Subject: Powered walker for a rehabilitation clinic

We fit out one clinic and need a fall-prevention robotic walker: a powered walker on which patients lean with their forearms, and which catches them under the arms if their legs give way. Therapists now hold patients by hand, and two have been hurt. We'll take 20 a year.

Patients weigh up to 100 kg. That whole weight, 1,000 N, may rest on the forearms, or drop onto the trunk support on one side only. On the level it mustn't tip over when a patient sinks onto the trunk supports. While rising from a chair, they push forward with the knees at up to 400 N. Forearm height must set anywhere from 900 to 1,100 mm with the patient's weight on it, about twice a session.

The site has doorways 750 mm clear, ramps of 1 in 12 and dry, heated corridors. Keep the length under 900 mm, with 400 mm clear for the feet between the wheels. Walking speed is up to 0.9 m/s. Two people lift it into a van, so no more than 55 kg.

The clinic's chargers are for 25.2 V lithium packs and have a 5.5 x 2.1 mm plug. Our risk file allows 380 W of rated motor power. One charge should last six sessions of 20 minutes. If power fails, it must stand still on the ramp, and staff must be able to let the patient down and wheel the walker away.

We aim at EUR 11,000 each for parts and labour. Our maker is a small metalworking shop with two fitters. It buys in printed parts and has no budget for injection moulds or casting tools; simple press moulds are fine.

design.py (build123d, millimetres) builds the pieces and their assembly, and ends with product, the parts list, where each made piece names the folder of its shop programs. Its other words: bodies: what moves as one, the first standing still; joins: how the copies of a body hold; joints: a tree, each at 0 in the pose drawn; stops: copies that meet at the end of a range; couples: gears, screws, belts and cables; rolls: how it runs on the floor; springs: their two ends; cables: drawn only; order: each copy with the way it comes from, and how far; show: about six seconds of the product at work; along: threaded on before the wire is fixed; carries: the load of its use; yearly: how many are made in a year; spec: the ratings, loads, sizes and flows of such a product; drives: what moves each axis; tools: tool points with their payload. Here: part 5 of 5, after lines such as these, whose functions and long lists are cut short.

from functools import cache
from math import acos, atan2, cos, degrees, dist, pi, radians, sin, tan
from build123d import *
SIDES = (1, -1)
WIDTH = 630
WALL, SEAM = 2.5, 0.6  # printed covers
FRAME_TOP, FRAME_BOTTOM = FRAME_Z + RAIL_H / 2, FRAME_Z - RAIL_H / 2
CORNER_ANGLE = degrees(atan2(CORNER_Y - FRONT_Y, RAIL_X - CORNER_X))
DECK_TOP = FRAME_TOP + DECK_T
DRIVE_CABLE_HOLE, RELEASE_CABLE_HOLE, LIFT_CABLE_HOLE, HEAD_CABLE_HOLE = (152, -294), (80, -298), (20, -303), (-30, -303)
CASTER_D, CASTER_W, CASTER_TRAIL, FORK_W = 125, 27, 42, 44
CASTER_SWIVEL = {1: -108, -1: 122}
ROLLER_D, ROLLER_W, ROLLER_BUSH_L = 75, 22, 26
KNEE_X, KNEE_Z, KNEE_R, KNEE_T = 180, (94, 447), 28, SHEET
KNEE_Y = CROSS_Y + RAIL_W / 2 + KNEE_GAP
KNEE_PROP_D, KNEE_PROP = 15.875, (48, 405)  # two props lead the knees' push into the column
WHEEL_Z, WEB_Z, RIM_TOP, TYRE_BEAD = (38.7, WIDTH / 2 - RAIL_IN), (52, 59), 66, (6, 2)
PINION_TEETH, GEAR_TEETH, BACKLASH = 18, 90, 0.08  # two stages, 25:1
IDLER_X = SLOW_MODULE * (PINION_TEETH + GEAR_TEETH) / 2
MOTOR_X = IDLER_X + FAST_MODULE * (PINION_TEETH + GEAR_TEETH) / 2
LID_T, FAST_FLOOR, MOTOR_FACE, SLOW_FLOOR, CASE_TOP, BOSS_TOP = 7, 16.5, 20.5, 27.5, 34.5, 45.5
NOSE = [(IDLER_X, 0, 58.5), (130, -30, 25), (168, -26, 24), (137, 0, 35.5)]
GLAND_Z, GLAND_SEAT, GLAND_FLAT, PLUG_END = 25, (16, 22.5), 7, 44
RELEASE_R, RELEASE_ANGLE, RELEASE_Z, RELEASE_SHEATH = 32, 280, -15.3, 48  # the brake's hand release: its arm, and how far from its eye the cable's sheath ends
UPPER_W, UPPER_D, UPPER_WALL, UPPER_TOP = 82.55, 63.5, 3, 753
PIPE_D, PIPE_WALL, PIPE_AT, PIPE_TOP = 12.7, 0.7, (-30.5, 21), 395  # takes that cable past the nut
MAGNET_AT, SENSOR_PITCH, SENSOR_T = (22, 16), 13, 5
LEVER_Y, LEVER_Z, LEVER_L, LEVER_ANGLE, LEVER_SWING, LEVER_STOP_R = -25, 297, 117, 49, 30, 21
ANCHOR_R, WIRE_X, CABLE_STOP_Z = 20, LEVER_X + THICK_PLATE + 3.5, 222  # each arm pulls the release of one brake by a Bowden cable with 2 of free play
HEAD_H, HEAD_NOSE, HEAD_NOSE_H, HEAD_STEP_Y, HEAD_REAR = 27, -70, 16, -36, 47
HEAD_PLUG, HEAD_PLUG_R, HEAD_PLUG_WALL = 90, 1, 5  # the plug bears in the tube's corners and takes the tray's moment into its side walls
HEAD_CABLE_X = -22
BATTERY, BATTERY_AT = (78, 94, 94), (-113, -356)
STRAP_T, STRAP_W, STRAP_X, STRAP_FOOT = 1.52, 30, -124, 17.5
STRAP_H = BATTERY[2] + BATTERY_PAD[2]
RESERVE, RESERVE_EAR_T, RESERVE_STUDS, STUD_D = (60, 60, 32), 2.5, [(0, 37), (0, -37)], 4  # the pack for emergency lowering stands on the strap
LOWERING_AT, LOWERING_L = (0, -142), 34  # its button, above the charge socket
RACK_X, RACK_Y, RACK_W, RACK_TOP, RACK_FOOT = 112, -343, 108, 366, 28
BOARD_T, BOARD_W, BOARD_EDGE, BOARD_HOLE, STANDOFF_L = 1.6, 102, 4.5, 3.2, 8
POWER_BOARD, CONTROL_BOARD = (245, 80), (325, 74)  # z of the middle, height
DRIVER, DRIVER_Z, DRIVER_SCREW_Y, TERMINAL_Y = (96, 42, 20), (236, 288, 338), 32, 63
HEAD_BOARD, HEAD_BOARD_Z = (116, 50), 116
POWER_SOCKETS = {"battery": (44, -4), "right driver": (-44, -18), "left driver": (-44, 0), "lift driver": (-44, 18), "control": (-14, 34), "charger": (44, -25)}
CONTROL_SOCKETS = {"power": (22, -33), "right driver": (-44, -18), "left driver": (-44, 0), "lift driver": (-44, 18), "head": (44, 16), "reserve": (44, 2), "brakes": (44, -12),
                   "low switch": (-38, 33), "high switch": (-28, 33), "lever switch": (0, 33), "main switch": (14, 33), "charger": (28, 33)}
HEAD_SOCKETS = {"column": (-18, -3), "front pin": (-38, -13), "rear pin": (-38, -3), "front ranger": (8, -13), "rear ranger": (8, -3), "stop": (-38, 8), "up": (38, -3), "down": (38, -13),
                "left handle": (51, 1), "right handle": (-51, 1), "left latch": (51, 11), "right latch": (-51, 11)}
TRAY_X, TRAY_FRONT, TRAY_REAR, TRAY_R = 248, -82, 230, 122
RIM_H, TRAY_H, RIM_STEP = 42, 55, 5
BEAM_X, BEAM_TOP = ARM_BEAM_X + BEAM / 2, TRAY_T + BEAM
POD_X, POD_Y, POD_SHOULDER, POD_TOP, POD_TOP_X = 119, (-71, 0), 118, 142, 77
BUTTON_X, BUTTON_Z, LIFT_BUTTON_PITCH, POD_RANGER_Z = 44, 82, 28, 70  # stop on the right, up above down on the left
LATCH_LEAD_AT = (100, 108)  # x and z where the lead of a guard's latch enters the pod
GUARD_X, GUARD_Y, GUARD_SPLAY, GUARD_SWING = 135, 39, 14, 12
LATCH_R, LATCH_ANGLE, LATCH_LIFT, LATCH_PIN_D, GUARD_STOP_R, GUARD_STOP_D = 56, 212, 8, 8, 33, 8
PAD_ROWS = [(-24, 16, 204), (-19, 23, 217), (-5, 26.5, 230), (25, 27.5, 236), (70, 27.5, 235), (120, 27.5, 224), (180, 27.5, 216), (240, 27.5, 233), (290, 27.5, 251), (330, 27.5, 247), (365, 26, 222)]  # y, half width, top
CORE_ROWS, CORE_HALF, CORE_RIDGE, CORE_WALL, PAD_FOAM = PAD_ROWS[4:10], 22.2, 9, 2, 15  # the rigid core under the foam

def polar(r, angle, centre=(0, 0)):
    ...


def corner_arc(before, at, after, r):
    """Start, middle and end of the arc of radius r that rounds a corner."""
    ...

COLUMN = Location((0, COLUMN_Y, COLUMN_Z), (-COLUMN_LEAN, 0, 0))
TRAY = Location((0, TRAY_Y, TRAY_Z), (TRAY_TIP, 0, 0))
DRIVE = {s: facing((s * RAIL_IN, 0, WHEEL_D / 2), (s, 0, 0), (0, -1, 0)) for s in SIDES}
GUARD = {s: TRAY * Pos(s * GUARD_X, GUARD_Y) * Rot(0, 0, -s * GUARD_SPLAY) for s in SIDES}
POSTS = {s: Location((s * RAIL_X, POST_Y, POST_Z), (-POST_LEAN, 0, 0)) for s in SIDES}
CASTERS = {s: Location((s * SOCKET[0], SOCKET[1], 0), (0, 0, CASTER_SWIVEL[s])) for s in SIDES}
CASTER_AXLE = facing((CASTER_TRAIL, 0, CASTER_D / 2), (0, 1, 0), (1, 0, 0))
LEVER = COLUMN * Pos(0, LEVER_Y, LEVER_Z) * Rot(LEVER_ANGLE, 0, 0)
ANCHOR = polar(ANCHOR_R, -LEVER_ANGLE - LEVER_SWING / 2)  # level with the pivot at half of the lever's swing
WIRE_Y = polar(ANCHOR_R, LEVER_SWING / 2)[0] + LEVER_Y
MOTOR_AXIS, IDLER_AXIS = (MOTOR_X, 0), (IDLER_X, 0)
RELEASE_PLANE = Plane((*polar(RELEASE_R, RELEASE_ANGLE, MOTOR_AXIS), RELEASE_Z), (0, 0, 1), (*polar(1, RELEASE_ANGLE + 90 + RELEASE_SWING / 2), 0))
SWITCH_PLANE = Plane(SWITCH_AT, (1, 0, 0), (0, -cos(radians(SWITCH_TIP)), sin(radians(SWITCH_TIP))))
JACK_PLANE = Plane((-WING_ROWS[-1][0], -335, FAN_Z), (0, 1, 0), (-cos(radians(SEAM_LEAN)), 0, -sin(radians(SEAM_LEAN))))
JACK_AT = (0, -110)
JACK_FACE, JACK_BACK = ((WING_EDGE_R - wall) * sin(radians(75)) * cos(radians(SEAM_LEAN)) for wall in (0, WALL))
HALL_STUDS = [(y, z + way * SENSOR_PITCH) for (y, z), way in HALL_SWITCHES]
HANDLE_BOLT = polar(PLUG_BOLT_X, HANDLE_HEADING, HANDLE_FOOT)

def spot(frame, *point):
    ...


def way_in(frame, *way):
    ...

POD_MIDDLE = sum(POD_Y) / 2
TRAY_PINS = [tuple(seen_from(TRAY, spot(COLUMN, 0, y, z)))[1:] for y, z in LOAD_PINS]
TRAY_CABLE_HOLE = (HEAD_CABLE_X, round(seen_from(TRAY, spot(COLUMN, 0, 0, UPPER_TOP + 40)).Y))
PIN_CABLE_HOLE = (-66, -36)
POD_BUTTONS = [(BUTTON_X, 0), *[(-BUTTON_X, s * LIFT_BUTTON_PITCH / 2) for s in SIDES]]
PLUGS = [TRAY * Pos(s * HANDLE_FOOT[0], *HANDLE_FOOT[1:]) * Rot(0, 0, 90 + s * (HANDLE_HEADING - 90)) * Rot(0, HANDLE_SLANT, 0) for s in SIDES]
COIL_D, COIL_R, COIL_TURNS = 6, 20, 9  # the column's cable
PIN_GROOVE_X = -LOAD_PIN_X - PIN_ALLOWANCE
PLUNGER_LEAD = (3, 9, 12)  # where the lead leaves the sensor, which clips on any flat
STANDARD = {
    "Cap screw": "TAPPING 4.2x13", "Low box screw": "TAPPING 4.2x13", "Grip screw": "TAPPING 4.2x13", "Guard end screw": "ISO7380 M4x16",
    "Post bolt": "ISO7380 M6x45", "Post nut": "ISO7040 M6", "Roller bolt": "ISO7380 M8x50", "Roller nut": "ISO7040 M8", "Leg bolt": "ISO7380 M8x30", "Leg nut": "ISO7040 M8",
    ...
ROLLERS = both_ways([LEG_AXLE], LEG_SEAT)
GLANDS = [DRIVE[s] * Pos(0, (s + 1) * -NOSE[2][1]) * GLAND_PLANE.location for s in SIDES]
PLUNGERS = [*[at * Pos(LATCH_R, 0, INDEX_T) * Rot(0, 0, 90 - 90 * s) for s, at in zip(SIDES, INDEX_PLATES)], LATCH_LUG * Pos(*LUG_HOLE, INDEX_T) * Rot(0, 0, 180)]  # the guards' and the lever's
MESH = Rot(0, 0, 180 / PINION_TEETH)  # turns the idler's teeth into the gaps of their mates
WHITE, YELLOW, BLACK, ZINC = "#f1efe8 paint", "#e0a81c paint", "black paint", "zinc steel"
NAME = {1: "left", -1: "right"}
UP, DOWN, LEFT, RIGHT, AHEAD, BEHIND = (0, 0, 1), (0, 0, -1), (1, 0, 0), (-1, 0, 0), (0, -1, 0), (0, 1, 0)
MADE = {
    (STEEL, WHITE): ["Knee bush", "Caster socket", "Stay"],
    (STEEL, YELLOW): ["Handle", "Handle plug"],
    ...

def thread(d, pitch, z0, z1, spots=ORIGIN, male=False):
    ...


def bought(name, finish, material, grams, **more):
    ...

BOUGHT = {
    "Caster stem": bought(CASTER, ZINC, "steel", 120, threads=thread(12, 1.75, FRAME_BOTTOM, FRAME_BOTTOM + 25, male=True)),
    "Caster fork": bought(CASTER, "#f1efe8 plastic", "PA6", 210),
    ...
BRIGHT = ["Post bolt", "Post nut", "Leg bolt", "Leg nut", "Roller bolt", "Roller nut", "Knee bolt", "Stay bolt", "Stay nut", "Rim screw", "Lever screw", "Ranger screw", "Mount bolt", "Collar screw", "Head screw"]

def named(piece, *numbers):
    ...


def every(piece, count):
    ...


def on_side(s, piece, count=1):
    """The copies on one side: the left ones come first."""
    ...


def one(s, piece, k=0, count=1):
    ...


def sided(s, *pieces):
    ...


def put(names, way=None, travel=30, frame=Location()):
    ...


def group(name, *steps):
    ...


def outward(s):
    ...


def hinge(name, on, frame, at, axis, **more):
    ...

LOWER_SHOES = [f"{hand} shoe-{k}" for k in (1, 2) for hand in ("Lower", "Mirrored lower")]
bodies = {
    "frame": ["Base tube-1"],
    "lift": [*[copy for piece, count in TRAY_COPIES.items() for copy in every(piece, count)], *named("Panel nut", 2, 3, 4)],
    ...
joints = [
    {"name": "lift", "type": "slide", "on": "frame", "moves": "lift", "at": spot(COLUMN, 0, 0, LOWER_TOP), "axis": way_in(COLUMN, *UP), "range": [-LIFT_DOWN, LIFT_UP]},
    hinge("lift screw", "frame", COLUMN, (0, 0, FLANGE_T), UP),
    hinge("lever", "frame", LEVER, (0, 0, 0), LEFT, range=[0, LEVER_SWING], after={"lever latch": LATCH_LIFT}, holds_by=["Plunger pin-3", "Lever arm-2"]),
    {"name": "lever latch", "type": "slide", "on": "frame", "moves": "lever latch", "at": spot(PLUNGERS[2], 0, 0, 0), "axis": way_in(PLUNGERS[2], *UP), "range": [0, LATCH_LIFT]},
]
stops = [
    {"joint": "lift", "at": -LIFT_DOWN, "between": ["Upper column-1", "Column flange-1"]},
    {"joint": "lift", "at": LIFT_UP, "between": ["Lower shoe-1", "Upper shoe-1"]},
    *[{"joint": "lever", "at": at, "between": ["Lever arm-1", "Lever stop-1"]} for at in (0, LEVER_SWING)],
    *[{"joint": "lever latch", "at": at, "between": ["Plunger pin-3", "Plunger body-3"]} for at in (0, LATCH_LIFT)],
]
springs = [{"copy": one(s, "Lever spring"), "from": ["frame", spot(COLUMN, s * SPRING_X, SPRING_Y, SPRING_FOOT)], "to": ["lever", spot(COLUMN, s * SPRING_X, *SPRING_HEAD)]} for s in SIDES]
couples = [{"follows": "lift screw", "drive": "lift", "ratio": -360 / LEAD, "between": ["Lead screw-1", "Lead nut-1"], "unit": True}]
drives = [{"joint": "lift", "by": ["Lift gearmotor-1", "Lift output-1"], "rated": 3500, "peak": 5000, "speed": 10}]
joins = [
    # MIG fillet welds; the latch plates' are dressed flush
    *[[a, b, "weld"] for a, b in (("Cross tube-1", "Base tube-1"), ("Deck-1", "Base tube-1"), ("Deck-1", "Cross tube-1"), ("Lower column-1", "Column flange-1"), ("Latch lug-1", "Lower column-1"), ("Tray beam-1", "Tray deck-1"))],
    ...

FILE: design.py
for s in SIDES:
    wheel, idler, rotor, release, swivel, caster, roller, guard, latch = (f"{NAME[s]} {n}" for n in ("wheel", "idler", "rotor", "release", "swivel", "caster", "roller", "guard", "latch"))
    bodies |= {
        wheel: sided(s, "Axle", "Axle key", "Wheel key", "Output gear", ("Axle bearing ring", 2), ("Axle ring", 2), "Wheel hub", "Wheel", ("Hub screw", 4), "Tyre", "Axle washer", "Axle screw",
                     "Wheel disc", ("Disc screw", 3)),
        idler: sided(s, "Idler shaft", "Idler key", "Idler gear", ("Idler bearing ring", 2)),
        rotor: sided(s, "Wheel rotor", ("Motor key", 2), "Motor pinion", "Brake disc", "Rotor washer", "Rotor screw"), release: sided(s, "Brake lever"),
        swivel: sided(s, "Caster fork"), caster: sided(s, "Caster wheel", "Caster tread"), roller: sided(s, "Roller"),
        guard: sided(s, "Guard pin", "Index plate", "Guard arm", "Guard clip", "Plunger body", "Guard stop", "Pad core", ("Pad insert", 2), ("Pad screw", 2), "Trunk pad",
                     "Guard end", "Rivet nut", "Guard end screw"),
        latch: sided(s, "Plunger pin"),
    }
    joints += [
        *[hinge(name, "frame", DRIVE[s], (x, 0, z), (0, 0, s)) for name, x, z in ((wheel, 0, sum(WHEEL_Z) / 2), (idler, IDLER_X, FAST_FLOOR), (rotor, MOTOR_X, MOTOR_FACE))],
        hinge(swivel, "frame", CASTERS[s], (0, 0, FRAME_BOTTOM - 8), UP),
        hinge(caster, swivel, CASTERS[s] * CASTER_AXLE, (0, 0, 0), UP),
        hinge(release, "frame", DRIVE[s], (*MOTOR_AXIS, RELEASE_Z), (0, 0, -s)),
        hinge(roller, "frame", ROLLERS[s < 0], (0, 0, ROLLER_BUSH_L / 2), (0, 0, s)),
        hinge(guard, "lift", GUARD[s], (0, 0, TRAY_H), (0, 0, -s), range=[0, GUARD_SWING], after={latch: LATCH_LIFT}, holds_by=sided(s, "Plunger pin", "Latch plate")),
        {"name": latch, "type": "slide", "on": guard, "moves": latch, "at": spot(PLUNGERS[s < 0], 0, 0, 0), "axis": way_in(TRAY, *UP), "range": [0, LATCH_LIFT]},
    ]
    stops += [{"joint": guard, "at": at, "between": sided(s, "Guard stop", "Latch plate")} for at in (0, GUARD_SWING)]
    stops += [{"joint": latch, "at": at, "between": sided(s, "Plunger pin", "Plunger body")} for at in (0, LATCH_LIFT)]
    couples += [{"follows": idler, "drive": wheel, "ratio": -GEAR_TEETH / PINION_TEETH, "between": sided(s, "Idler shaft", "Output gear")},
                {"follows": rotor, "drive": idler, "ratio": -GEAR_TEETH / PINION_TEETH, "between": sided(s, "Motor pinion", "Idler gear")},
                {"follows": release, "drive": "lever", "ratio": ANCHOR_R / RELEASE_R, "cable": True}]
    drives += [{"joint": wheel, "by": sided(s, "Wheel motor", "Wheel rotor"), "rated": 6, "peak": 15, "speed": 600, "brake": True}]
    joins += [[one(s, a), b if "-" in b else one(s, b), "weld"] for a, b in (
        ("Caster socket", "Base tube-1"), ("Knee bush", "Cross tube-1"), ("Gusset", "Base tube-1"), ("Gusset", "Cross tube-1"), ("Gusset", "Foot plate"), ("Drive plate", "Base tube-1"),
        ("Post packer", "Base tube-1"), ("Post plate", "Post packer"),
        ("Stay", "Drive plate"), ("Pivot plate", "Lower column-1"), ("Cable stop", "Lower column-1"), ("Knee prop", "Lower column-1"), ("Head cheek", "Tray beam-1"), ("Arm beam", "Tray beam-1"),
        ("Front arm post", "Tray beam-1"), ("Rear arm post", "Arm beam"), ("Guard sleeve", "Tray deck-1"),
        ("Guard sleeve", "Tray beam-1"), ("Latch plate", "Guard sleeve"), ("Handle plug", "Handle-1"), ("Index plate", "Guard pin"), ("Guard arm", "Guard pin"))]
    joins += [[*sided(s, a, b), "press"] for a, b in (("Idler gear", "Idler shaft"), ("Output gear", "Axle"), ("Shaft seal", "Gear case"), ("Motor seal", "Gear lid"), ("Tube plug", "Post"))]
    joins += [[copy, one(s, host), "press"] for piece, host in (("Axle bearing ring", "Axle"), ("Idler bearing ring", "Idler shaft"), ("Lid dowel", "Gear case"), ("Guard bush", "Guard sleeve")) for copy in on_side(s, piece, 2)]
    joins += [[copy, one(s, "Pad core"), "press"] for copy in on_side(s, "Pad insert", 2)]  # melted in
    joins += [[*sided(s, "Rivet nut", "Guard arm"), "press"]]  # upset behind the tube's wall by its setting tool
    joins += [[*sided(s, "Motor pinion", "Wheel rotor"), "glue"]]  # keyed, and set with retaining compound
    joins += [[*sided(s, a, b), "glue"] for a, b in (("Tyre", "Wheel"), ("Cushion", "Arm plate"), ("Trunk pad", "Pad core"))]


def frame_steps(s):
    return [put(sided(s, "Caster socket"), UP, 60), put(sided(s, "Drive plate"), outward(-s)), *[put(sided(s, piece), outward(s)) for piece in ("Post packer", "Post plate")], put(sided(s, "Stay"), outward(-s))]


def drive_steps(s):
    at, n, hand = DRIVE[s], NAME[s], "Left {}" if s > 0 else "{}"
    cover = lambda piece: named(hand.format(piece).capitalize())
    bearing = lambda kind, k: [one(s, f"{kind} bearing", k, 2), one(s, f"{kind} bearing ring", k, 2)]
    return [
        group(f"{n} motor", put(sided(s, "Wheel motor", "Wheel rotor")), put([one(s, "Motor key", 0, 2)], LEFT, 5, at), put(sided(s, "Motor pinion"), DOWN, 30, at)),
        group(f"{n} axle", put(sided(s, "Axle")), put(sided(s, "Axle key"), LEFT, 10, at), put(sided(s, "Output gear"), UP, 50, at), put([one(s, "Axle ring", 0, 2)], UP, 40, at),
              put(bearing("Axle", 1), DOWN, 20, at)),
        group(f"{n} idler", put(sided(s, "Idler shaft")), put(sided(s, "Idler key"), LEFT, 15, at * MESH), put(sided(s, "Idler gear"), DOWN, 20, at),
              put(bearing("Idler", 0), UP, 20, at), put(bearing("Idler", 1), DOWN, 20, at)),
        group(f"{n} lid", put(sided(s, "Gear lid")), put(sided(s, "Axle wave washer", "Idler wave washer"), UP, 20, at), put(sided(s, "Motor seal"), UP, 10, at)),
        group(f"{n} drive", put(sided(s, "Gear case")), put(bearing("Axle", 0), DOWN, 40, at), put(sided(s, ("Lid dowel", 2)), DOWN, 15, at),
              put([f"@{n} motor"], UP, 50, at), put(sided(s, ("Motor screw", 4)), DOWN, 25, at), put([f"@{n} axle"], DOWN, 60, at), put([f"@{n} idler"], DOWN, 40, at),
              put([f"@{n} lid"], DOWN, 25, at), put([one(s, "Axle ring", 1, 2)], UP, 30, at), {"put": sided(s, "Wheel key"), "path": [way_in(at, 3.5, 0, 0), way_in(at, 0, 0, 25)]},
              put(sided(s, "Shaft seal"), UP, 25, at), put([one(s, "Motor key", 1, 2)], LEFT, 5, at), put(sided(s, "Brake", "Brake disc", "Brake lever"), DOWN, 20, at),
              put(sided(s, ("Brake screw", 3)), DOWN, 20, at), put(sided(s, "Rotor washer"), DOWN, 15, at), put(sided(s, "Rotor screw"), DOWN, 20, at),
              put(cover("brake cover"), DOWN, 25, at), put(sided(s, ("Lid screw", 2)), DOWN, 35, at)),
        put([f"@{n} drive"], UP, 90, at), put(sided(s, ("Mount bolt", 4)), DOWN, 30, at),
        group(f"{n} cover", put(cover("drive cover")), put(sided(s, "Drive socket"), UP, 15, GLANDS[s < 0]), put(sided(s, "Gland nut"), DOWN, 12, GLANDS[s < 0])),
        put([f"@{n} cover"], UP, 70, at), put(sided(s, ("Cover screw", 3)), UP, 30, at), put(sided(s, "Drive plug"), UP, 15, GLANDS[s < 0]),
        group(f"{n} wheel", put(sided(s, "Wheel")), put(sided(s, "Wheel hub"), DOWN, 30, at), put(sided(s, ("Hub screw", 4)), UP, 20, at), put(sided(s, "Tyre"), UP, 35, at)),
        put([f"@{n} wheel"], UP, 40, at), put(sided(s, "Axle washer"), UP, 15, at), put(sided(s, "Axle screw"), UP, 25, at), put(sided(s, "Wheel disc"), UP, 15, at), put(sided(s, ("Disc screw", 3)), UP, 20, at),
    ]


def rear_steps(s):
    n = NAME[s]
    return [
        group(f"{n} post", put(sided(s, "Post")), put(sided(s, "Post grip"), UP, 50, POSTS[s]), put(sided(s, "Grip screw"), RIGHT, 20), put(sided(s, "Tube plug"), DOWN, 15, POSTS[s]), put(sided(s, ("Post sleeve", 2)), LEFT)),
        put([f"@{n} post"], UP, 90, POSTS[s]), put(sided(s, "Post shim"), BEHIND, 40, POSTS[s]), put(sided(s, ("Post bolt", 2)), outward(s), 50), put(sided(s, ("Post nut", 2)), outward(-s), 20),
        group(f"{n} leg", put(sided(s, "Leg")), put(sided(s, "Roller bolt"), outward(-s), 60), put(sided(s, "Roller bush", "Roller"), outward(s), 50), put(sided(s, "Roller nut"), outward(s), 20)),
        put([f"@{n} leg"], outward(-s), 40), put(sided(s, ("Leg bolt", 2)), outward(-s), 40), put(sided(s, ("Leg nut", 2)), outward(s), 20),
    ]


def guard_steps(s):
    n = NAME[s]
    return [
        group(f"{n} guard", put(sided(s, "Guard pin")), put(sided(s, "Index plate"), UP, 60, TRAY), put(sided(s, "Guard arm"), UP, 50, TRAY), put(sided(s, "Guard stop"), UP, 20, TRAY),
              put(sided(s, "Plunger body", "Plunger pin"), UP, 25, TRAY),
              group(f"{n} pad", put(sided(s, "Pad core")), put(sided(s, ("Pad insert", 2)), DOWN, 55, TRAY)), put([f"@{n} pad"], UP, 50, TRAY), put(sided(s, ("Pad screw", 2)), DOWN, 50, TRAY),
              put(sided(s, "Rivet nut"), DOWN, 15, TRAY), put(sided(s, "Trunk pad"), UP, 100, TRAY), put(sided(s, "Guard end"), BEHIND, 60, GUARD[s]), put(sided(s, "Guard end screw"), DOWN, 60, TRAY)),
        put([f"@{n} guard"], UP, 110, TRAY), put(sided(s, "Guard clip"), DOWN, 10, TRAY),
    ]


def for_both(steps):
    return [step for s in SIDES for step in steps(s)]


order = [
    put(["Base tube-1"]), put(["Cross tube-1"], UP, 50), put(every("Knee bush", 2), BEHIND), put(every("Gusset", 2), UP, 50), put(every("Foot plate", 2), UP, 50, COLUMN), *for_both(frame_steps),
    group("deck", put(["Deck-1"]), put(every("Deck nut", 4), DOWN, 10)), put(["@deck"], UP), put([*every("Deck grommet", 2), *every("Release grommet", 2)], UP, 10),
    *for_both(rear_steps), *for_both(drive_steps),
    group("spindle", put(["Lead screw-1"]), put(["Thrust ring-1"], DOWN, 60, COLUMN), put(["Screw bearing-1", "Screw bearing ring-1"], DOWN, 60, COLUMN), put(["Lock nut-1"], DOWN, 45, COLUMN), put(["Bearing housing-1"], UP, 400, COLUMN)),
    group("nut", put(["Nut block-1"]), put(["Lead nut-1"], DOWN, 30, COLUMN), put(every("Nut screw", 4), DOWN, 25, COLUMN), put(["Screw screen-1"], UP, 20, COLUMN)),
    *[group(shoe, put([shoe]), *[put(["Magnet-1"], RIGHT, 40)] * (k == 0), put(named("Shoe sleeve", 2 * k + 1, 2 * k + 2), outward(SIDES[k // 2]), 20)) for k, shoe in enumerate(LOWER_SHOES)],
    group("upper column", put(["Upper column-1"]), put(["@nut"], DOWN, 480, COLUMN), put(named("Lip shim", 1, 2), AHEAD, 10, COLUMN), put(named("Lip shim", 3, 4), BEHIND, 10, COLUMN),
          *[put(sided(s, ("Lower shim", 2)), outward(s), 10) for s in SIDES], *[put([f"@{shoe}"], outward(SIDES[k // 2])) for k, shoe in enumerate(LOWER_SHOES)],
          *[put(sided(s, ("Lower shoe screw", 4)), outward(s), 40) for s in SIDES]),
    group("column", put(["Column flange-1"]), put(["Lower column-1"], UP, 30, COLUMN), *[put(sided(s, "Pivot plate", "Cable stop"), outward(s)) for s in SIDES], put(["Latch lug-1"], RIGHT), put(every("Hall stud", 2), LEFT),
          put(every("Knee prop", 2), BEHIND), put(["Cable pipe-1"], DOWN, 410, COLUMN), put(["Column grommet-1"], UP, 90, COLUMN), put(["Column grommet-2"], DOWN, 15, COLUMN),
          put(["@spindle"], UP, 510, COLUMN), put(every("Housing screw", 4), DOWN, 40, COLUMN), put(["@upper column"], UP, 280, COLUMN),
          put([*named("Lip shim", 5, 6, 7, 8), *every("Upper shim", 4)], UP, 400, COLUMN), put([*every("Upper shoe", 2), *every("Mirrored upper shoe", 2)], UP, 400, COLUMN),
          *[put(sided(s, ("Upper shoe screw", 4)), outward(s)) for s in SIDES], put(["Collar-1"], UP, 320, COLUMN), put(every("Collar screw", 2), BEHIND, 15, COLUMN),
          put(["Head block-1"], UP, HEAD_PLUG, COLUMN), put(every("Head screw", 4), BEHIND, 20, COLUMN), put(["Upper grommet-1"], UP, 15, COLUMN), put(every("Hall switch", 2), LEFT), put(every("Hall nut", 2), LEFT),
          put(every("Cable adjuster", 2), DOWN, 25, COLUMN), put(every("Adjuster nut", 2), UP, 15, COLUMN), put(named("Spring eye", 3, 4), UP, 15, COLUMN), put(["Plunger body-3", "Plunger pin-3"], UP, 25, PLUNGERS[2])),
    put(["@column"], UP, 120, COLUMN), put(every("Foot bolt", 4), UP, 160, COLUMN),
    put(["Lift gearmotor-1", "Lift output-1"], DOWN, 50, COLUMN), put(every("Gearmotor screw", 3), DOWN, 50, COLUMN),
    *[put(sided(s, piece), outward(s), 20) for piece in ("Lever stop", "Thrust washer", "Lever arm") for s in SIDES],
    group("lever bar", put(["Lever bar-1"]), put(["Lever grip-1"], LEFT, 150)), put(["@lever bar"], UP, 40, LEVER),
    put(["Thrust washer-3"], LEFT), put(["Thrust washer-4"], RIGHT),
    *[put(sided(s, piece), outward(s), 25) for piece in ("Lever screw", "Shoulder screw", "Spring eye", "Cable anchor", "Lever spring") for s in SIDES],
    group("strap", put(["Battery strap-1"]), put(every("Pack stud", 2), DOWN, 15), put(["Battery pad-1"], DOWN, 100)),
    put(["Battery-1"], RIGHT, 90), put(["@strap"], UP, 100), put(every("Strap screw", 2), UP, 15), put(["Reserve pack-1"], UP, 15), put(every("Pack nut", 2), UP, 15),
    group("rack", put(["Electronics plate-1"]), put(every("Standoff", 8), RIGHT, 15), put([*every("Wheel driver", 2), "Lift driver-1"], RIGHT), put(every("Driver screw", 6), LEFT, 15)),
    put(["@rack"], LEFT, 90), put(every("Rack screw", 2), UP, 15), put(["Power board-1", "Control board-1"], LEFT), put(every("Board screw", 8), LEFT, 15),
    put(every("Deck gland", 2), DOWN, 40), put(every("Deck gland nut", 2), UP, 15),
    group("front shell", put(["Front shell-1"]), put(named("Shell insert", 1, 2), DOWN, 12), put(every("Tie insert", 2), BEHIND, 12),
          put(["Main switch-1"], UP, 30, SWITCH_PLANE.location), put(["Panel nut-1"], DOWN, 30, SWITCH_PLANE.location)),
    group("rear shell", put(["Rear shell-1"]), put(named("Shell insert", 3, 4), DOWN, 12)),
    group("wing", put(["Wing-1"]), put(named("Shell insert", 5, 7), DOWN, 12)),
    group("battery wing", put(["Battery wing-1"]), put(named("Shell insert", 6, 8), DOWN, 12), put(["Charge socket-1"], UP, 20, JACK_PLANE.location), put(["Socket nut-1"], DOWN, 20, JACK_PLANE.location),
          put(["Lowering button-1"], UP, 40, JACK_PLANE.location), put(["Panel nut-5"], DOWN, 40, JACK_PLANE.location)),
    put(["@front shell"], AHEAD, 220), put(["@rear shell"], BEHIND, 60), put(every("Tie screw", 2), BEHIND, 45), put(["@wing"], LEFT, 130), put(["@battery wing"], RIGHT, 130),
    put(every("Shell screw", 8), DOWN, 15), put(["Low box-1"], DOWN, 70), put(every("Low box screw", 4), DOWN, 75), put(["Crank plug-1"], DOWN, 10),
    *[put(sided(s, "Caster stem", "Caster fork", "Caster wheel", "Caster tread"), DOWN, 40) for s in SIDES],
    *[put([cap], (s * sin(radians(CORNER_ANGLE)), -cos(radians(CORNER_ANGLE)), 0), 80) for s, cap in zip(SIDES, ("Corner cap-1", "Right corner cap-1"))], put(every("Cap screw", 2), DOWN, 20),
    put(["Knee plate-1"], BEHIND, 60), put(every("Knee bolt", 4), BEHIND, 45),
    *[step for s in SIDES for step in (put(sided(s, "Stay bolt"), outward(s), 20), put(sided(s, "Stay nut"), outward(-s), 15))], put(["Knee pad-1"], BEHIND, 40),
    group("pod", put(["Pod-1"]), put(every("Pod insert", 4), DOWN, 15, TRAY), put(every("Head board insert", 4), DOWN, 70, TRAY), put(["Lens-1"], UP, 20, TRAY), put(["Head board-1"], DOWN, 70, TRAY),
          put(every("Head board screw", 4), DOWN, 70, TRAY), put(["Ranger-2"], AHEAD, 15, TRAY), put(named("Ranger screw", 3, 4), BEHIND, 12, TRAY),
          put(["Stop button-1", *every("Lift button", 2)], BEHIND, 40, TRAY), put(named("Panel nut", 2, 3, 4), AHEAD, 36, TRAY)),
    group("tray shell", put(["Tray shell-1"]), put(every("Tray insert", 8), DOWN, 15, TRAY), put(["Ranger-1"], BEHIND, 15, TRAY),
          put(named("Ranger screw", 1, 2), AHEAD, 12, TRAY)),
    group("handle", put(["Handle-1"]), *[put([plug], DOWN, 30, at) for plug, at in zip(every("Handle plug", 2), PLUGS)]),
    group("tray", put(["Tray deck-1"]), put(every("Tray nut", 4), UP, 10, TRAY), put(every("Head cheek", 2), DOWN, 60, TRAY), put(["Tray beam-1"], LEFT, 2 * BEAM_X, TRAY), put(every("Guard sleeve", 2), UP, 100, TRAY),
          *[put(every(piece, count), UP, 60, TRAY) for piece, count in (("Arm beam", 2), ("Tray rib", 4), ("Front arm post", 2), ("Rear arm post", 2), ("Latch plate", 2), ("Tray grommet", 2), ("Handle sensor", 2))],
          put(named("Guard bush", 1, 3), UP, 20, TRAY), put(named("Guard bush", 2, 4), DOWN, 20, TRAY), put(["@tray shell"], UP, 70, TRAY),
          put([*every("Tray screw", 6), *every("Tray knob", 2)], DOWN, 15, TRAY), *[put(sided(s, "Rim screw"), outward(s)) for s in SIDES],
          put(every("Handle post", 2), UP, 60, TRAY), put(["@handle"], UP, 110, TRAY), put(every("Handle bolt", 2), DOWN, 75, TRAY),
          put(every("Arm plate", 2), UP, 15), put(every("Arm rest screw", 4), UP, 15), put(every("Cushion", 2), UP, 15), *for_both(guard_steps),
          put(["Belly-1"], DOWN, 55, TRAY), put(every("Belly screw", 4), DOWN, 55, TRAY)),
    put(["@tray"], UP, 70, TRAY), put(every("Load pin", 2), LEFT, 110), put(every("Pin shim", 2), RIGHT, 15), put(every("Pin clip", 2), DOWN, 20, COLUMN), put(["Pin keeper-1"], LEFT, 15), put(["Keeper screw-1"], LEFT, 15),
    put(["@pod"], UP, 120, TRAY), put(every("Pod screw", 4), DOWN, 70, TRAY),  # last, when its leads are plugged in
]


def run(d, corners, body="frame", frame=Location()):
    """Points along a cable that turns at the corners, at a radius of over three diameters."""
    at = [Vector(c) for c in corners]
    marks = [(at[0], at[1] - at[0])]
    for before, corner, after in zip(at, at[1:], at[2:]):
        start, middle, end = corner_arc(before, corner, after, 3.2 * d)
        marks += [(start, corner - before), (end, after - corner)]
    return [[body, spot(frame, *p), way_in(frame, *way.normalized())] for p, way in [*marks, (at[-1], at[-1] - at[-2])]]


def cable(d, corners, body="frame", frame=Location(), finish="black rubber"):
    return {"d": d, "finish": finish, "through": run(d, corners, body, frame)}


def socket(board, name, x=RACK_X + STANDOFF_L + BOARD_T + 4):
    y, z = (POWER_SOCKETS, CONTROL_SOCKETS)[board][name]
    return (x, RACK_Y + y, (POWER_BOARD, CONTROL_BOARD)[board][0] + z)


def head_socket(name, z=HEAD_BOARD_Z - 3):
    return (HEAD_SOCKETS[name][0], POD_MIDDLE + HEAD_SOCKETS[name][1], z)


def up_the_column(*corners):
    return [spot(COLUMN, *c) for c in corners]


DRIVER_X, DRIVER_FRONT, TERMINAL_AT = RACK_X - 13, RACK_Y - DRIVER[0] / 2 + 3, RACK_Y + TERMINAL_Y
DRIVERS = list(zip(("right driver", "left driver", "lift driver"), DRIVER_Z))
COIL_Z = (PIPE_TOP + 40, UPPER_TOP - HEAD_PLUG - 15)


def raised(point, by):
    return (*point[:2], point[2] + by)

def drive_cable(s):
    (x, y), z, plug = (s * DRIVE_CABLE_HOLE[0], DRIVE_CABLE_HOLE[1]), DRIVER_Z[s > 0] + 4, GLANDS[s < 0]
    behind = [(x, TERMINAL_AT, z), (x, TERMINAL_AT, 252), (x, y, 222)] if s > 0 else [(-100, TERMINAL_AT, z), (x, y, z)]
    return cable(8, [(DRIVER_X + 2 + 7 * s, TERMINAL_AT, z), *behind, (x, y, 112), *[spot(plug, 0, 0, GLAND_SEAT[1] + PLUG_END + out) for out in (50, -6)]])


def release_cables(s):
    """The wire and its sheath."""
    x, y = s * RELEASE_CABLE_HOLE[0], RELEASE_CABLE_HOLE[1]
    to_brake = lambda along: (lambda p: (-s * p[0], *p[1:]))(spot(DRIVE[-1] * RELEASE_PLANE.location, 0, 0, along))
    sheath = run(5, [*up_the_column((s * WIRE_X, WIRE_Y, CABLE_STOP_Z - 5), (s * WIRE_X, WIRE_Y, 195)), (x, y, 312), (x, y, 130), (s * 140, -268, 128), to_brake(125), to_brake(RELEASE_SHEATH)])
    anchor, down = spot(LEVER, s * WIRE_X, *ANCHOR), way_in(COLUMN, *DOWN)
    wire = [["lever", anchor, down], ["frame", spot(COLUMN, s * WIRE_X, WIRE_Y, CABLE_STOP_Z + 13), down], *sheath, [f"{NAME[s]} release", to_brake(0), sheath[-1][2]]]
    return [{"d": 1.5, "finish": "steel", "through": wire}, {"d": 5, "finish": "#f1efe8 plastic", "through": sheath}]


def unit_leads(s):
    """From the motor and the brake to the drive unit's socket."""
    at, back = DRIVE[s], NOSE[2][0] + GLAND_SEAT[1] - 10
    return [cable(6, [(MOTOR_X + 23, s * 18, GLAND_Z + 5), (back, s * 26, GLAND_Z + 2)], frame=at),
            cable(1.6, [(MOTOR_X + 14, s * 8, -8), (172, s * 24, -8), (171, s * 30, 17), (back, s * 30, GLAND_Z - 3)], frame=at)]


def lift_cables():
    """The motor's current passes the lowering button, which can take it from the reserve pack instead; the encoder's lead goes straight to the driver."""
    (x, y), z, behind, pack_top = LIFT_CABLE_HOLE, DRIVER_Z[2], TERMINAL_AT - 8, DECK_TOP + STRAP_H + STRAP_T + RESERVE[2]
    button = lambda angle, out: [spot(JACK_PLANE.location, *polar(5, angle, LOWERING_AT), JACK_FACE - LOWERING_L - by) for by in (0, out)]
    down = lambda aside: [(x + aside, -283, 275), (x + aside, y, 235), (x + aside, y, 150)]
    across = (STRAP_X + 14, -272, pack_top - 10)
    return [cable(6, [*button(270, 55), (-85, behind, z + 8), (DRIVER_X - 5, behind, z + 8)]),
            cable(6, [*button(30, 35), (-105, behind, z - 6), (x - 3, behind, z - 6), *down(-3)]),
            cable(4, [*button(150, 20), (*button(150, 20)[1][:2], pack_top)]),
            cable(3, [(DRIVER_X - 5, TERMINAL_AT, z), (x + 4, TERMINAL_AT, z), *down(4)], finish="grey rubber"),
            cable(2, [(across[0], BATTERY_AT[1] + RESERVE[1] / 2, across[2]), across, (144, *across[1:]), socket(1, "reserve", 144), socket(1, "reserve")])]


def lever_latch_lead():
    x, y, z = PLUNGER_LEAD
    return cable(2, [*[spot(PLUNGERS[2], 0, y + out, z) for out in (2, 16)], *up_the_column((-66, 36, 280)), (-66, -276, 386), (100, -276, 386),
                     (136, socket(1, "lever switch")[1], 376), socket(1, "lever switch", 136), socket(1, "lever switch")])


def guard_latch_lead(s):
    """It leaves the sensor in a bow, which takes up the guard's swing."""
    at, (x, z), name = PLUNGERS[s < 0], LATCH_LEAD_AT, f"{NAME[s]} latch"
    inside = run(2, [(s * x, POD_Y[1] + 4, z), (s * x, head_socket(name)[1], z), head_socket(name, z - 10), head_socket(name)], "lift", TRAY)
    return {"d": 2, "finish": "black rubber", "through": [[f"{NAME[s]} guard", spot(at, -s * PLUNGER_LEAD[0], *PLUNGER_LEAD[1:]), way_in(at, -s, 0, 0)],
                                                          ["lift", spot(TRAY, s * (x + 3), POD_Y[1] + 19, z - 13), way_in(TRAY, *UP)], *inside]}


def column_cable():
    x, y = HEAD_CABLE_HOLE
    fixed = run(COIL_D, [socket(1, "head"), socket(1, "head", 152), (152, -273, 372), (x, -273, 372), (x, -283, 275), (x, y, 235), (x, y, 130), *up_the_column((*PIPE_AT, -38), (*PIPE_AT, PIPE_TOP + 5))])
    count, rise = 4 * COIL_TURNS, COIL_Z[1] - COIL_Z[0]
    along = lambda angle: Vector(*polar(2 * pi * COIL_R * COIL_TURNS, angle + 90), rise).normalized()
    coil = [["lift", spot(COLUMN, *polar(COIL_R, 180 + 90 * k), COIL_Z[0] + rise * k / count), way_in(COLUMN, *along(180 + 90 * k))] for k in range(count + 1)]
    slack = [spot(TRAY, *p) for p in ((*TRAY_CABLE_HOLE, 30), (34, -42, 26), (34, -42, 66), head_socket("column", 66), head_socket("column"))]
    return {"d": COIL_D, "finish": "grey rubber", "through": [*fixed, *coil, *run(COIL_D, [*up_the_column((HEAD_CABLE_X, 0, UPPER_TOP - 30), (HEAD_CABLE_X, 0, UPPER_TOP + HEAD_H + 10)), *slack], "lift")]}


# Supply and wiring but for the drive cables
# BAT   25.2 V, 50 A: battery -> power board, 2 x 6 mm2. Charge socket -> diode and 3 A fuse on the power board -> BAT
# DRIVE 25.2 V, 37 A peak: 40 A fuse -> two 40 A relays in series, the second precharged -> a 15 A fuse and 2 x 1.5 mm2 to each wheel driver (5 A, 13 A peak) and the lift driver (8 A, 11 A peak)
# +24V  25.2 V, 1 A: 3 A fuse -> main switch -> control board: brakes (2 x 0.2 A), relay coils, converter and the reserve pack's trickle charge
# +5V   5 V, 1 A: converter on the control board -> controller, tilt sensor, Hall switches, latch sensors, head board
# RESERVE 18 V, 4 A: reserve pack, with its own fuse -> lowering button -> lift motor, 2 x 1.5 mm2. The controller reads its voltage, and won't raise the tray if it is low
# Wheel motor, its Hall sensors and encoder: wheel driver, by the drive cable (3 x 1 and 10 x 0.14 mm2, screened)
# Brakes: two cores of the drive cable, between a high-side and a low-side switch on the control board. Either one closes them, and both are read back
# Lift motor: lift driver, through the resting contacts of the lowering button; its encoder by a lead of its own. End and charger switches, lever latch: inputs of the control board
# A latch's sensor conducts only while its pin is home, so a broken lead reads as unlatched. An unlatched lever or guard, or a plugged charger, bars driving and raising
# The drivers report way, speed, current and faults on the RS-485 bus, which the control board biases
# Load pins, handle sensors, rangers, guard latches, lift buttons, lamps: head board, which is on that bus by the column cable, a coiled cable of eight cores that is clamped at both ends
# Stop button: one contact in each relay's coil, over four cores of the column cable; each contact by itself cuts the drivers and closes the brakes. The controller tries relays and brake switches at each start
# After a stop, a fault or a flat battery, the tray sinks at 7 mm/s while the lowering button is held, and the brakes lift while the lever is held down
cables = [
    *[cable(5, [(-95, BATTERY_AT[1] + BATTERY[1] / 2, 262 + up), (-95, -271, 262 + up), (142, -271, 262 + up), raised(socket(0, "battery", 142), up), raised(socket(0, "battery"), up)], finish=finish)
      for up, finish in ((3.6, "red rubber"), (-3.6, "black rubber"))],
    cable(3, [spot(JACK_PLANE.location, *JACK_AT, -6), spot(JACK_PLANE.location, *JACK_AT, -22), (-158, -280, 305), (-110, -278, 254), (136, -278, 254), socket(0, "charger", 136), socket(0, "charger")]),
    cable(2, [spot(JACK_PLANE.location, 2.5, JACK_AT[1], JACK_FACE - 13), spot(JACK_PLANE.location, 2.5, JACK_AT[1] - 4, -16), (-100, -280, 380), (100, -280, 380), (133, socket(1, "charger")[1], 372), socket(1, "charger", 133), socket(1, "charger")]),
    *[cable(3, [raised(p, up) for p in (socket(0, name), (socket(0, name)[0], -412, socket(0, name)[2]), (DRIVER_X - 2, -412, z - 10), (DRIVER_X - 2, DRIVER_FRONT, z - 10))], finish=finish)
      for name, z in DRIVERS for up, finish in ((2.5 + 1.5 * (z > 300), "red rubber"), (-2.5, "black rubber"))],
    *[cable(2.5, [socket(1, name), socket(1, name, 140), (140, -403, socket(1, name)[2]), (DRIVER_X + 4, -403, z + 10), (DRIVER_X + 4, DRIVER_FRONT, z + 10)], finish="grey rubber") for name, z in DRIVERS],
    cable(4, [socket(0, "control"), socket(0, "control", 148), socket(1, "power", 148), socket(1, "power")]),
    *[lead for s in SIDES for lead in (drive_cable(s), *release_cables(s), *unit_leads(s), guard_latch_lead(s))],
    *[cable(2.5, [*[raised(p, 3 - 6 * k) for p in (socket(1, "brakes"), socket(1, "brakes", 138), (138, -280, 313), (x, -286, 313))], (x, -286, z - 8), (DRIVER_X - 5, -286, z - 8)])
      for k, (x, z) in enumerate(zip((76, 82), DRIVER_Z))],
    *lift_cables(),
    cable(2, [socket(1, "low switch"), socket(1, "low switch", 136), (136, socket(1, "low switch")[1], 374), (70, -371, 374), *up_the_column((70, MAGNET_AT[0], 80), (63, MAGNET_AT[0], 64), (63, MAGNET_AT[0], HALL_STUDS[0][1] + 5))]),
    cable(2, [socket(1, "high switch"), socket(1, "high switch", 136), (136, socket(1, "high switch")[1], 376), *up_the_column((63, 28, 206), (63, MAGNET_AT[0], 260), (63, MAGNET_AT[0], HALL_STUDS[1][1] - 5))]),
    lever_latch_lead(),
    cable(2.5, [socket(1, "main switch"), socket(1, "main switch", 144), (140, socket(1, "main switch")[1], 384), (85, -392, 384), (0, -396, 400), spot(SWITCH_PLANE.location, 0, 0, -24)]),
    column_cable(),
    *[cable(2.5, [(PIN_GROOVE_X - 4, y, z), (PIN_CABLE_HOLE[0], y, z), (PIN_CABLE_HOLE[0] + 2 * k, PIN_CABLE_HOLE[1] - 3 + 6 * k, -2), (PIN_CABLE_HOLE[0] + 2 * k, PIN_CABLE_HOLE[1] - 3 + 6 * k, 25), head_socket(name, 65), head_socket(name)], "lift", TRAY)
      for k, (name, (y, z)) in enumerate(zip(("front pin", "rear pin"), TRAY_PINS))],
    *[cable(2, [(s * x, y, z) for x, y, z in ((HANDLE_BOLT[0] - 4, HANDLE_BOLT[1] - 12, 14), (156, -68, 14), (138, -66, 14), (116, -38, 14), (80, -46, 14), (62, -48, 98))] + [head_socket(f"{NAME[s]} handle", z) for z in (102, HEAD_BOARD_Z - 3)], "lift", TRAY)
      for s in SIDES],
    cable(2, [(8, TRAY_FRONT + WALL + 9, 20), head_socket("front ranger", 20), head_socket("front ranger")], "lift", TRAY),
    cable(2, [(8, POD_Y[1] - WALL - 9, 80), head_socket("rear ranger", 80), head_socket("rear ranger")], "lift", TRAY),
    cable(3, [(3 - BUTTON_X, -28, BUTTON_Z + 8), head_socket("stop")], "lift", TRAY),
    *[cable(2, [(head_socket(name)[0], -24, BUTTON_Z + rise), head_socket(name, BUTTON_Z + rise), head_socket(name)], "lift", TRAY) for name, (x, rise) in zip(("up", "down"), POD_BUTTONS[1:])],
]

WALK = 900

product = {
    "name": "Fall-prevention robotic walker",
    "yearly": 20,
    "pieces": {
        **{name: {"folder": name.lower().replace(" ", "_"), "material": material, "finish": finish} for (material, finish), names in MADE.items() for name in names},
        **BOUGHT,
        **{name: {"bought": code} | ({"finish": ZINC} if name in BRIGHT else {}) for name, code in STANDARD.items()},
        **{name: bought(STANDARD[name], "steel", "steel", grams) for name, grams in (("Rotor washer", 0.7), ("Axle ring", 2), ("Thrust ring", 1.3), ("Pin shim", 1.7))},
        **{name: bought(STANDARD[name], "nickel", "brass", 3, threads=thread(16, 1.5, 0, 3)) for name in ("Gland nut", "Deck gland nut")},
        "Disc screw": {"bought": STANDARD["Disc screw"], "finish": WHITE},
        "Thrust washer": bought(STANDARD["Thrust washer"], "white plastic", "PA6", 0.2),
    },
    "bodies": bodies,
    "joins": joins,
    "joints": joints,
    "stops": stops,
    "springs": springs,
    "couples": couples,
    "drives": drives,
    "rolls": {"along": [0, -1, 0], "wheels": [[f"{NAME[s]} wheel", one(s, "Tyre")] for s in SIDES]},
    "tools": [{"on": "Tray deck-1", "at": spot(TRAY, 0, 150, TRAY_H), "payload_kg": 100}],
    "carries": [{"on": every(piece, 2), "newtons": 1000} for piece in ("Cushion", "Trunk pad")],  # the user leans on the forearms, or sinks onto the guards
    "cables": cables,
    "order": order,
    "show": [
        {"move": {"lift": -150, "left latch": LATCH_LIFT, "right latch": LATCH_LIFT}, "seconds": 0.8},
        {"move": {"left guard": GUARD_SWING, "right guard": GUARD_SWING}, "seconds": 0.7},
        {"move": {"left guard": 0, "right guard": 0}, "seconds": 0.7},
        {"move": {"lift": 50, "left latch": 0, "right latch": 0}, "seconds": 1.2},
        {"move": {f"{NAME[s]} swivel": 90 - CASTER_SWIVEL[s] for s in SIDES}, "light": True, "seconds": 0.6},
        {"move": {"roll": WALK, **{f"{NAME[s]} caster": -round(degrees(2 * WALK / CASTER_D)) for s in SIDES}}, "seconds": 2.2},
        {"move": {"lift": 0, "lever latch": LATCH_LIFT}, "seconds": 0.4},
        {"move": {"lever": LEVER_SWING}, "seconds": 0.3},
        {"move": {"lever": 0}, "seconds": 0.3},
        {"move": {"lever latch": 0}, "seconds": 0.2},
    ],
    "spec": {"size": [None, WIDTH, None], "grams": 40000, "volts": 25.2, "watts": 380, "loads": [
        {"on": "Pad core-1", "newtons": 1000, "way": DOWN, "at": spot(GUARD[1], 0, PAD_ROWS[8][0], PAD_ROWS[8][2] - PAD_FOAM)},  # the user sags onto one guard
        {"on": "Knee plate-1", "newtons": 400, "way": AHEAD, "at": [0, KNEE_Y + KNEE_T, KNEE_PROP[1]]},  # the knees push while the user rises
    ]},
}
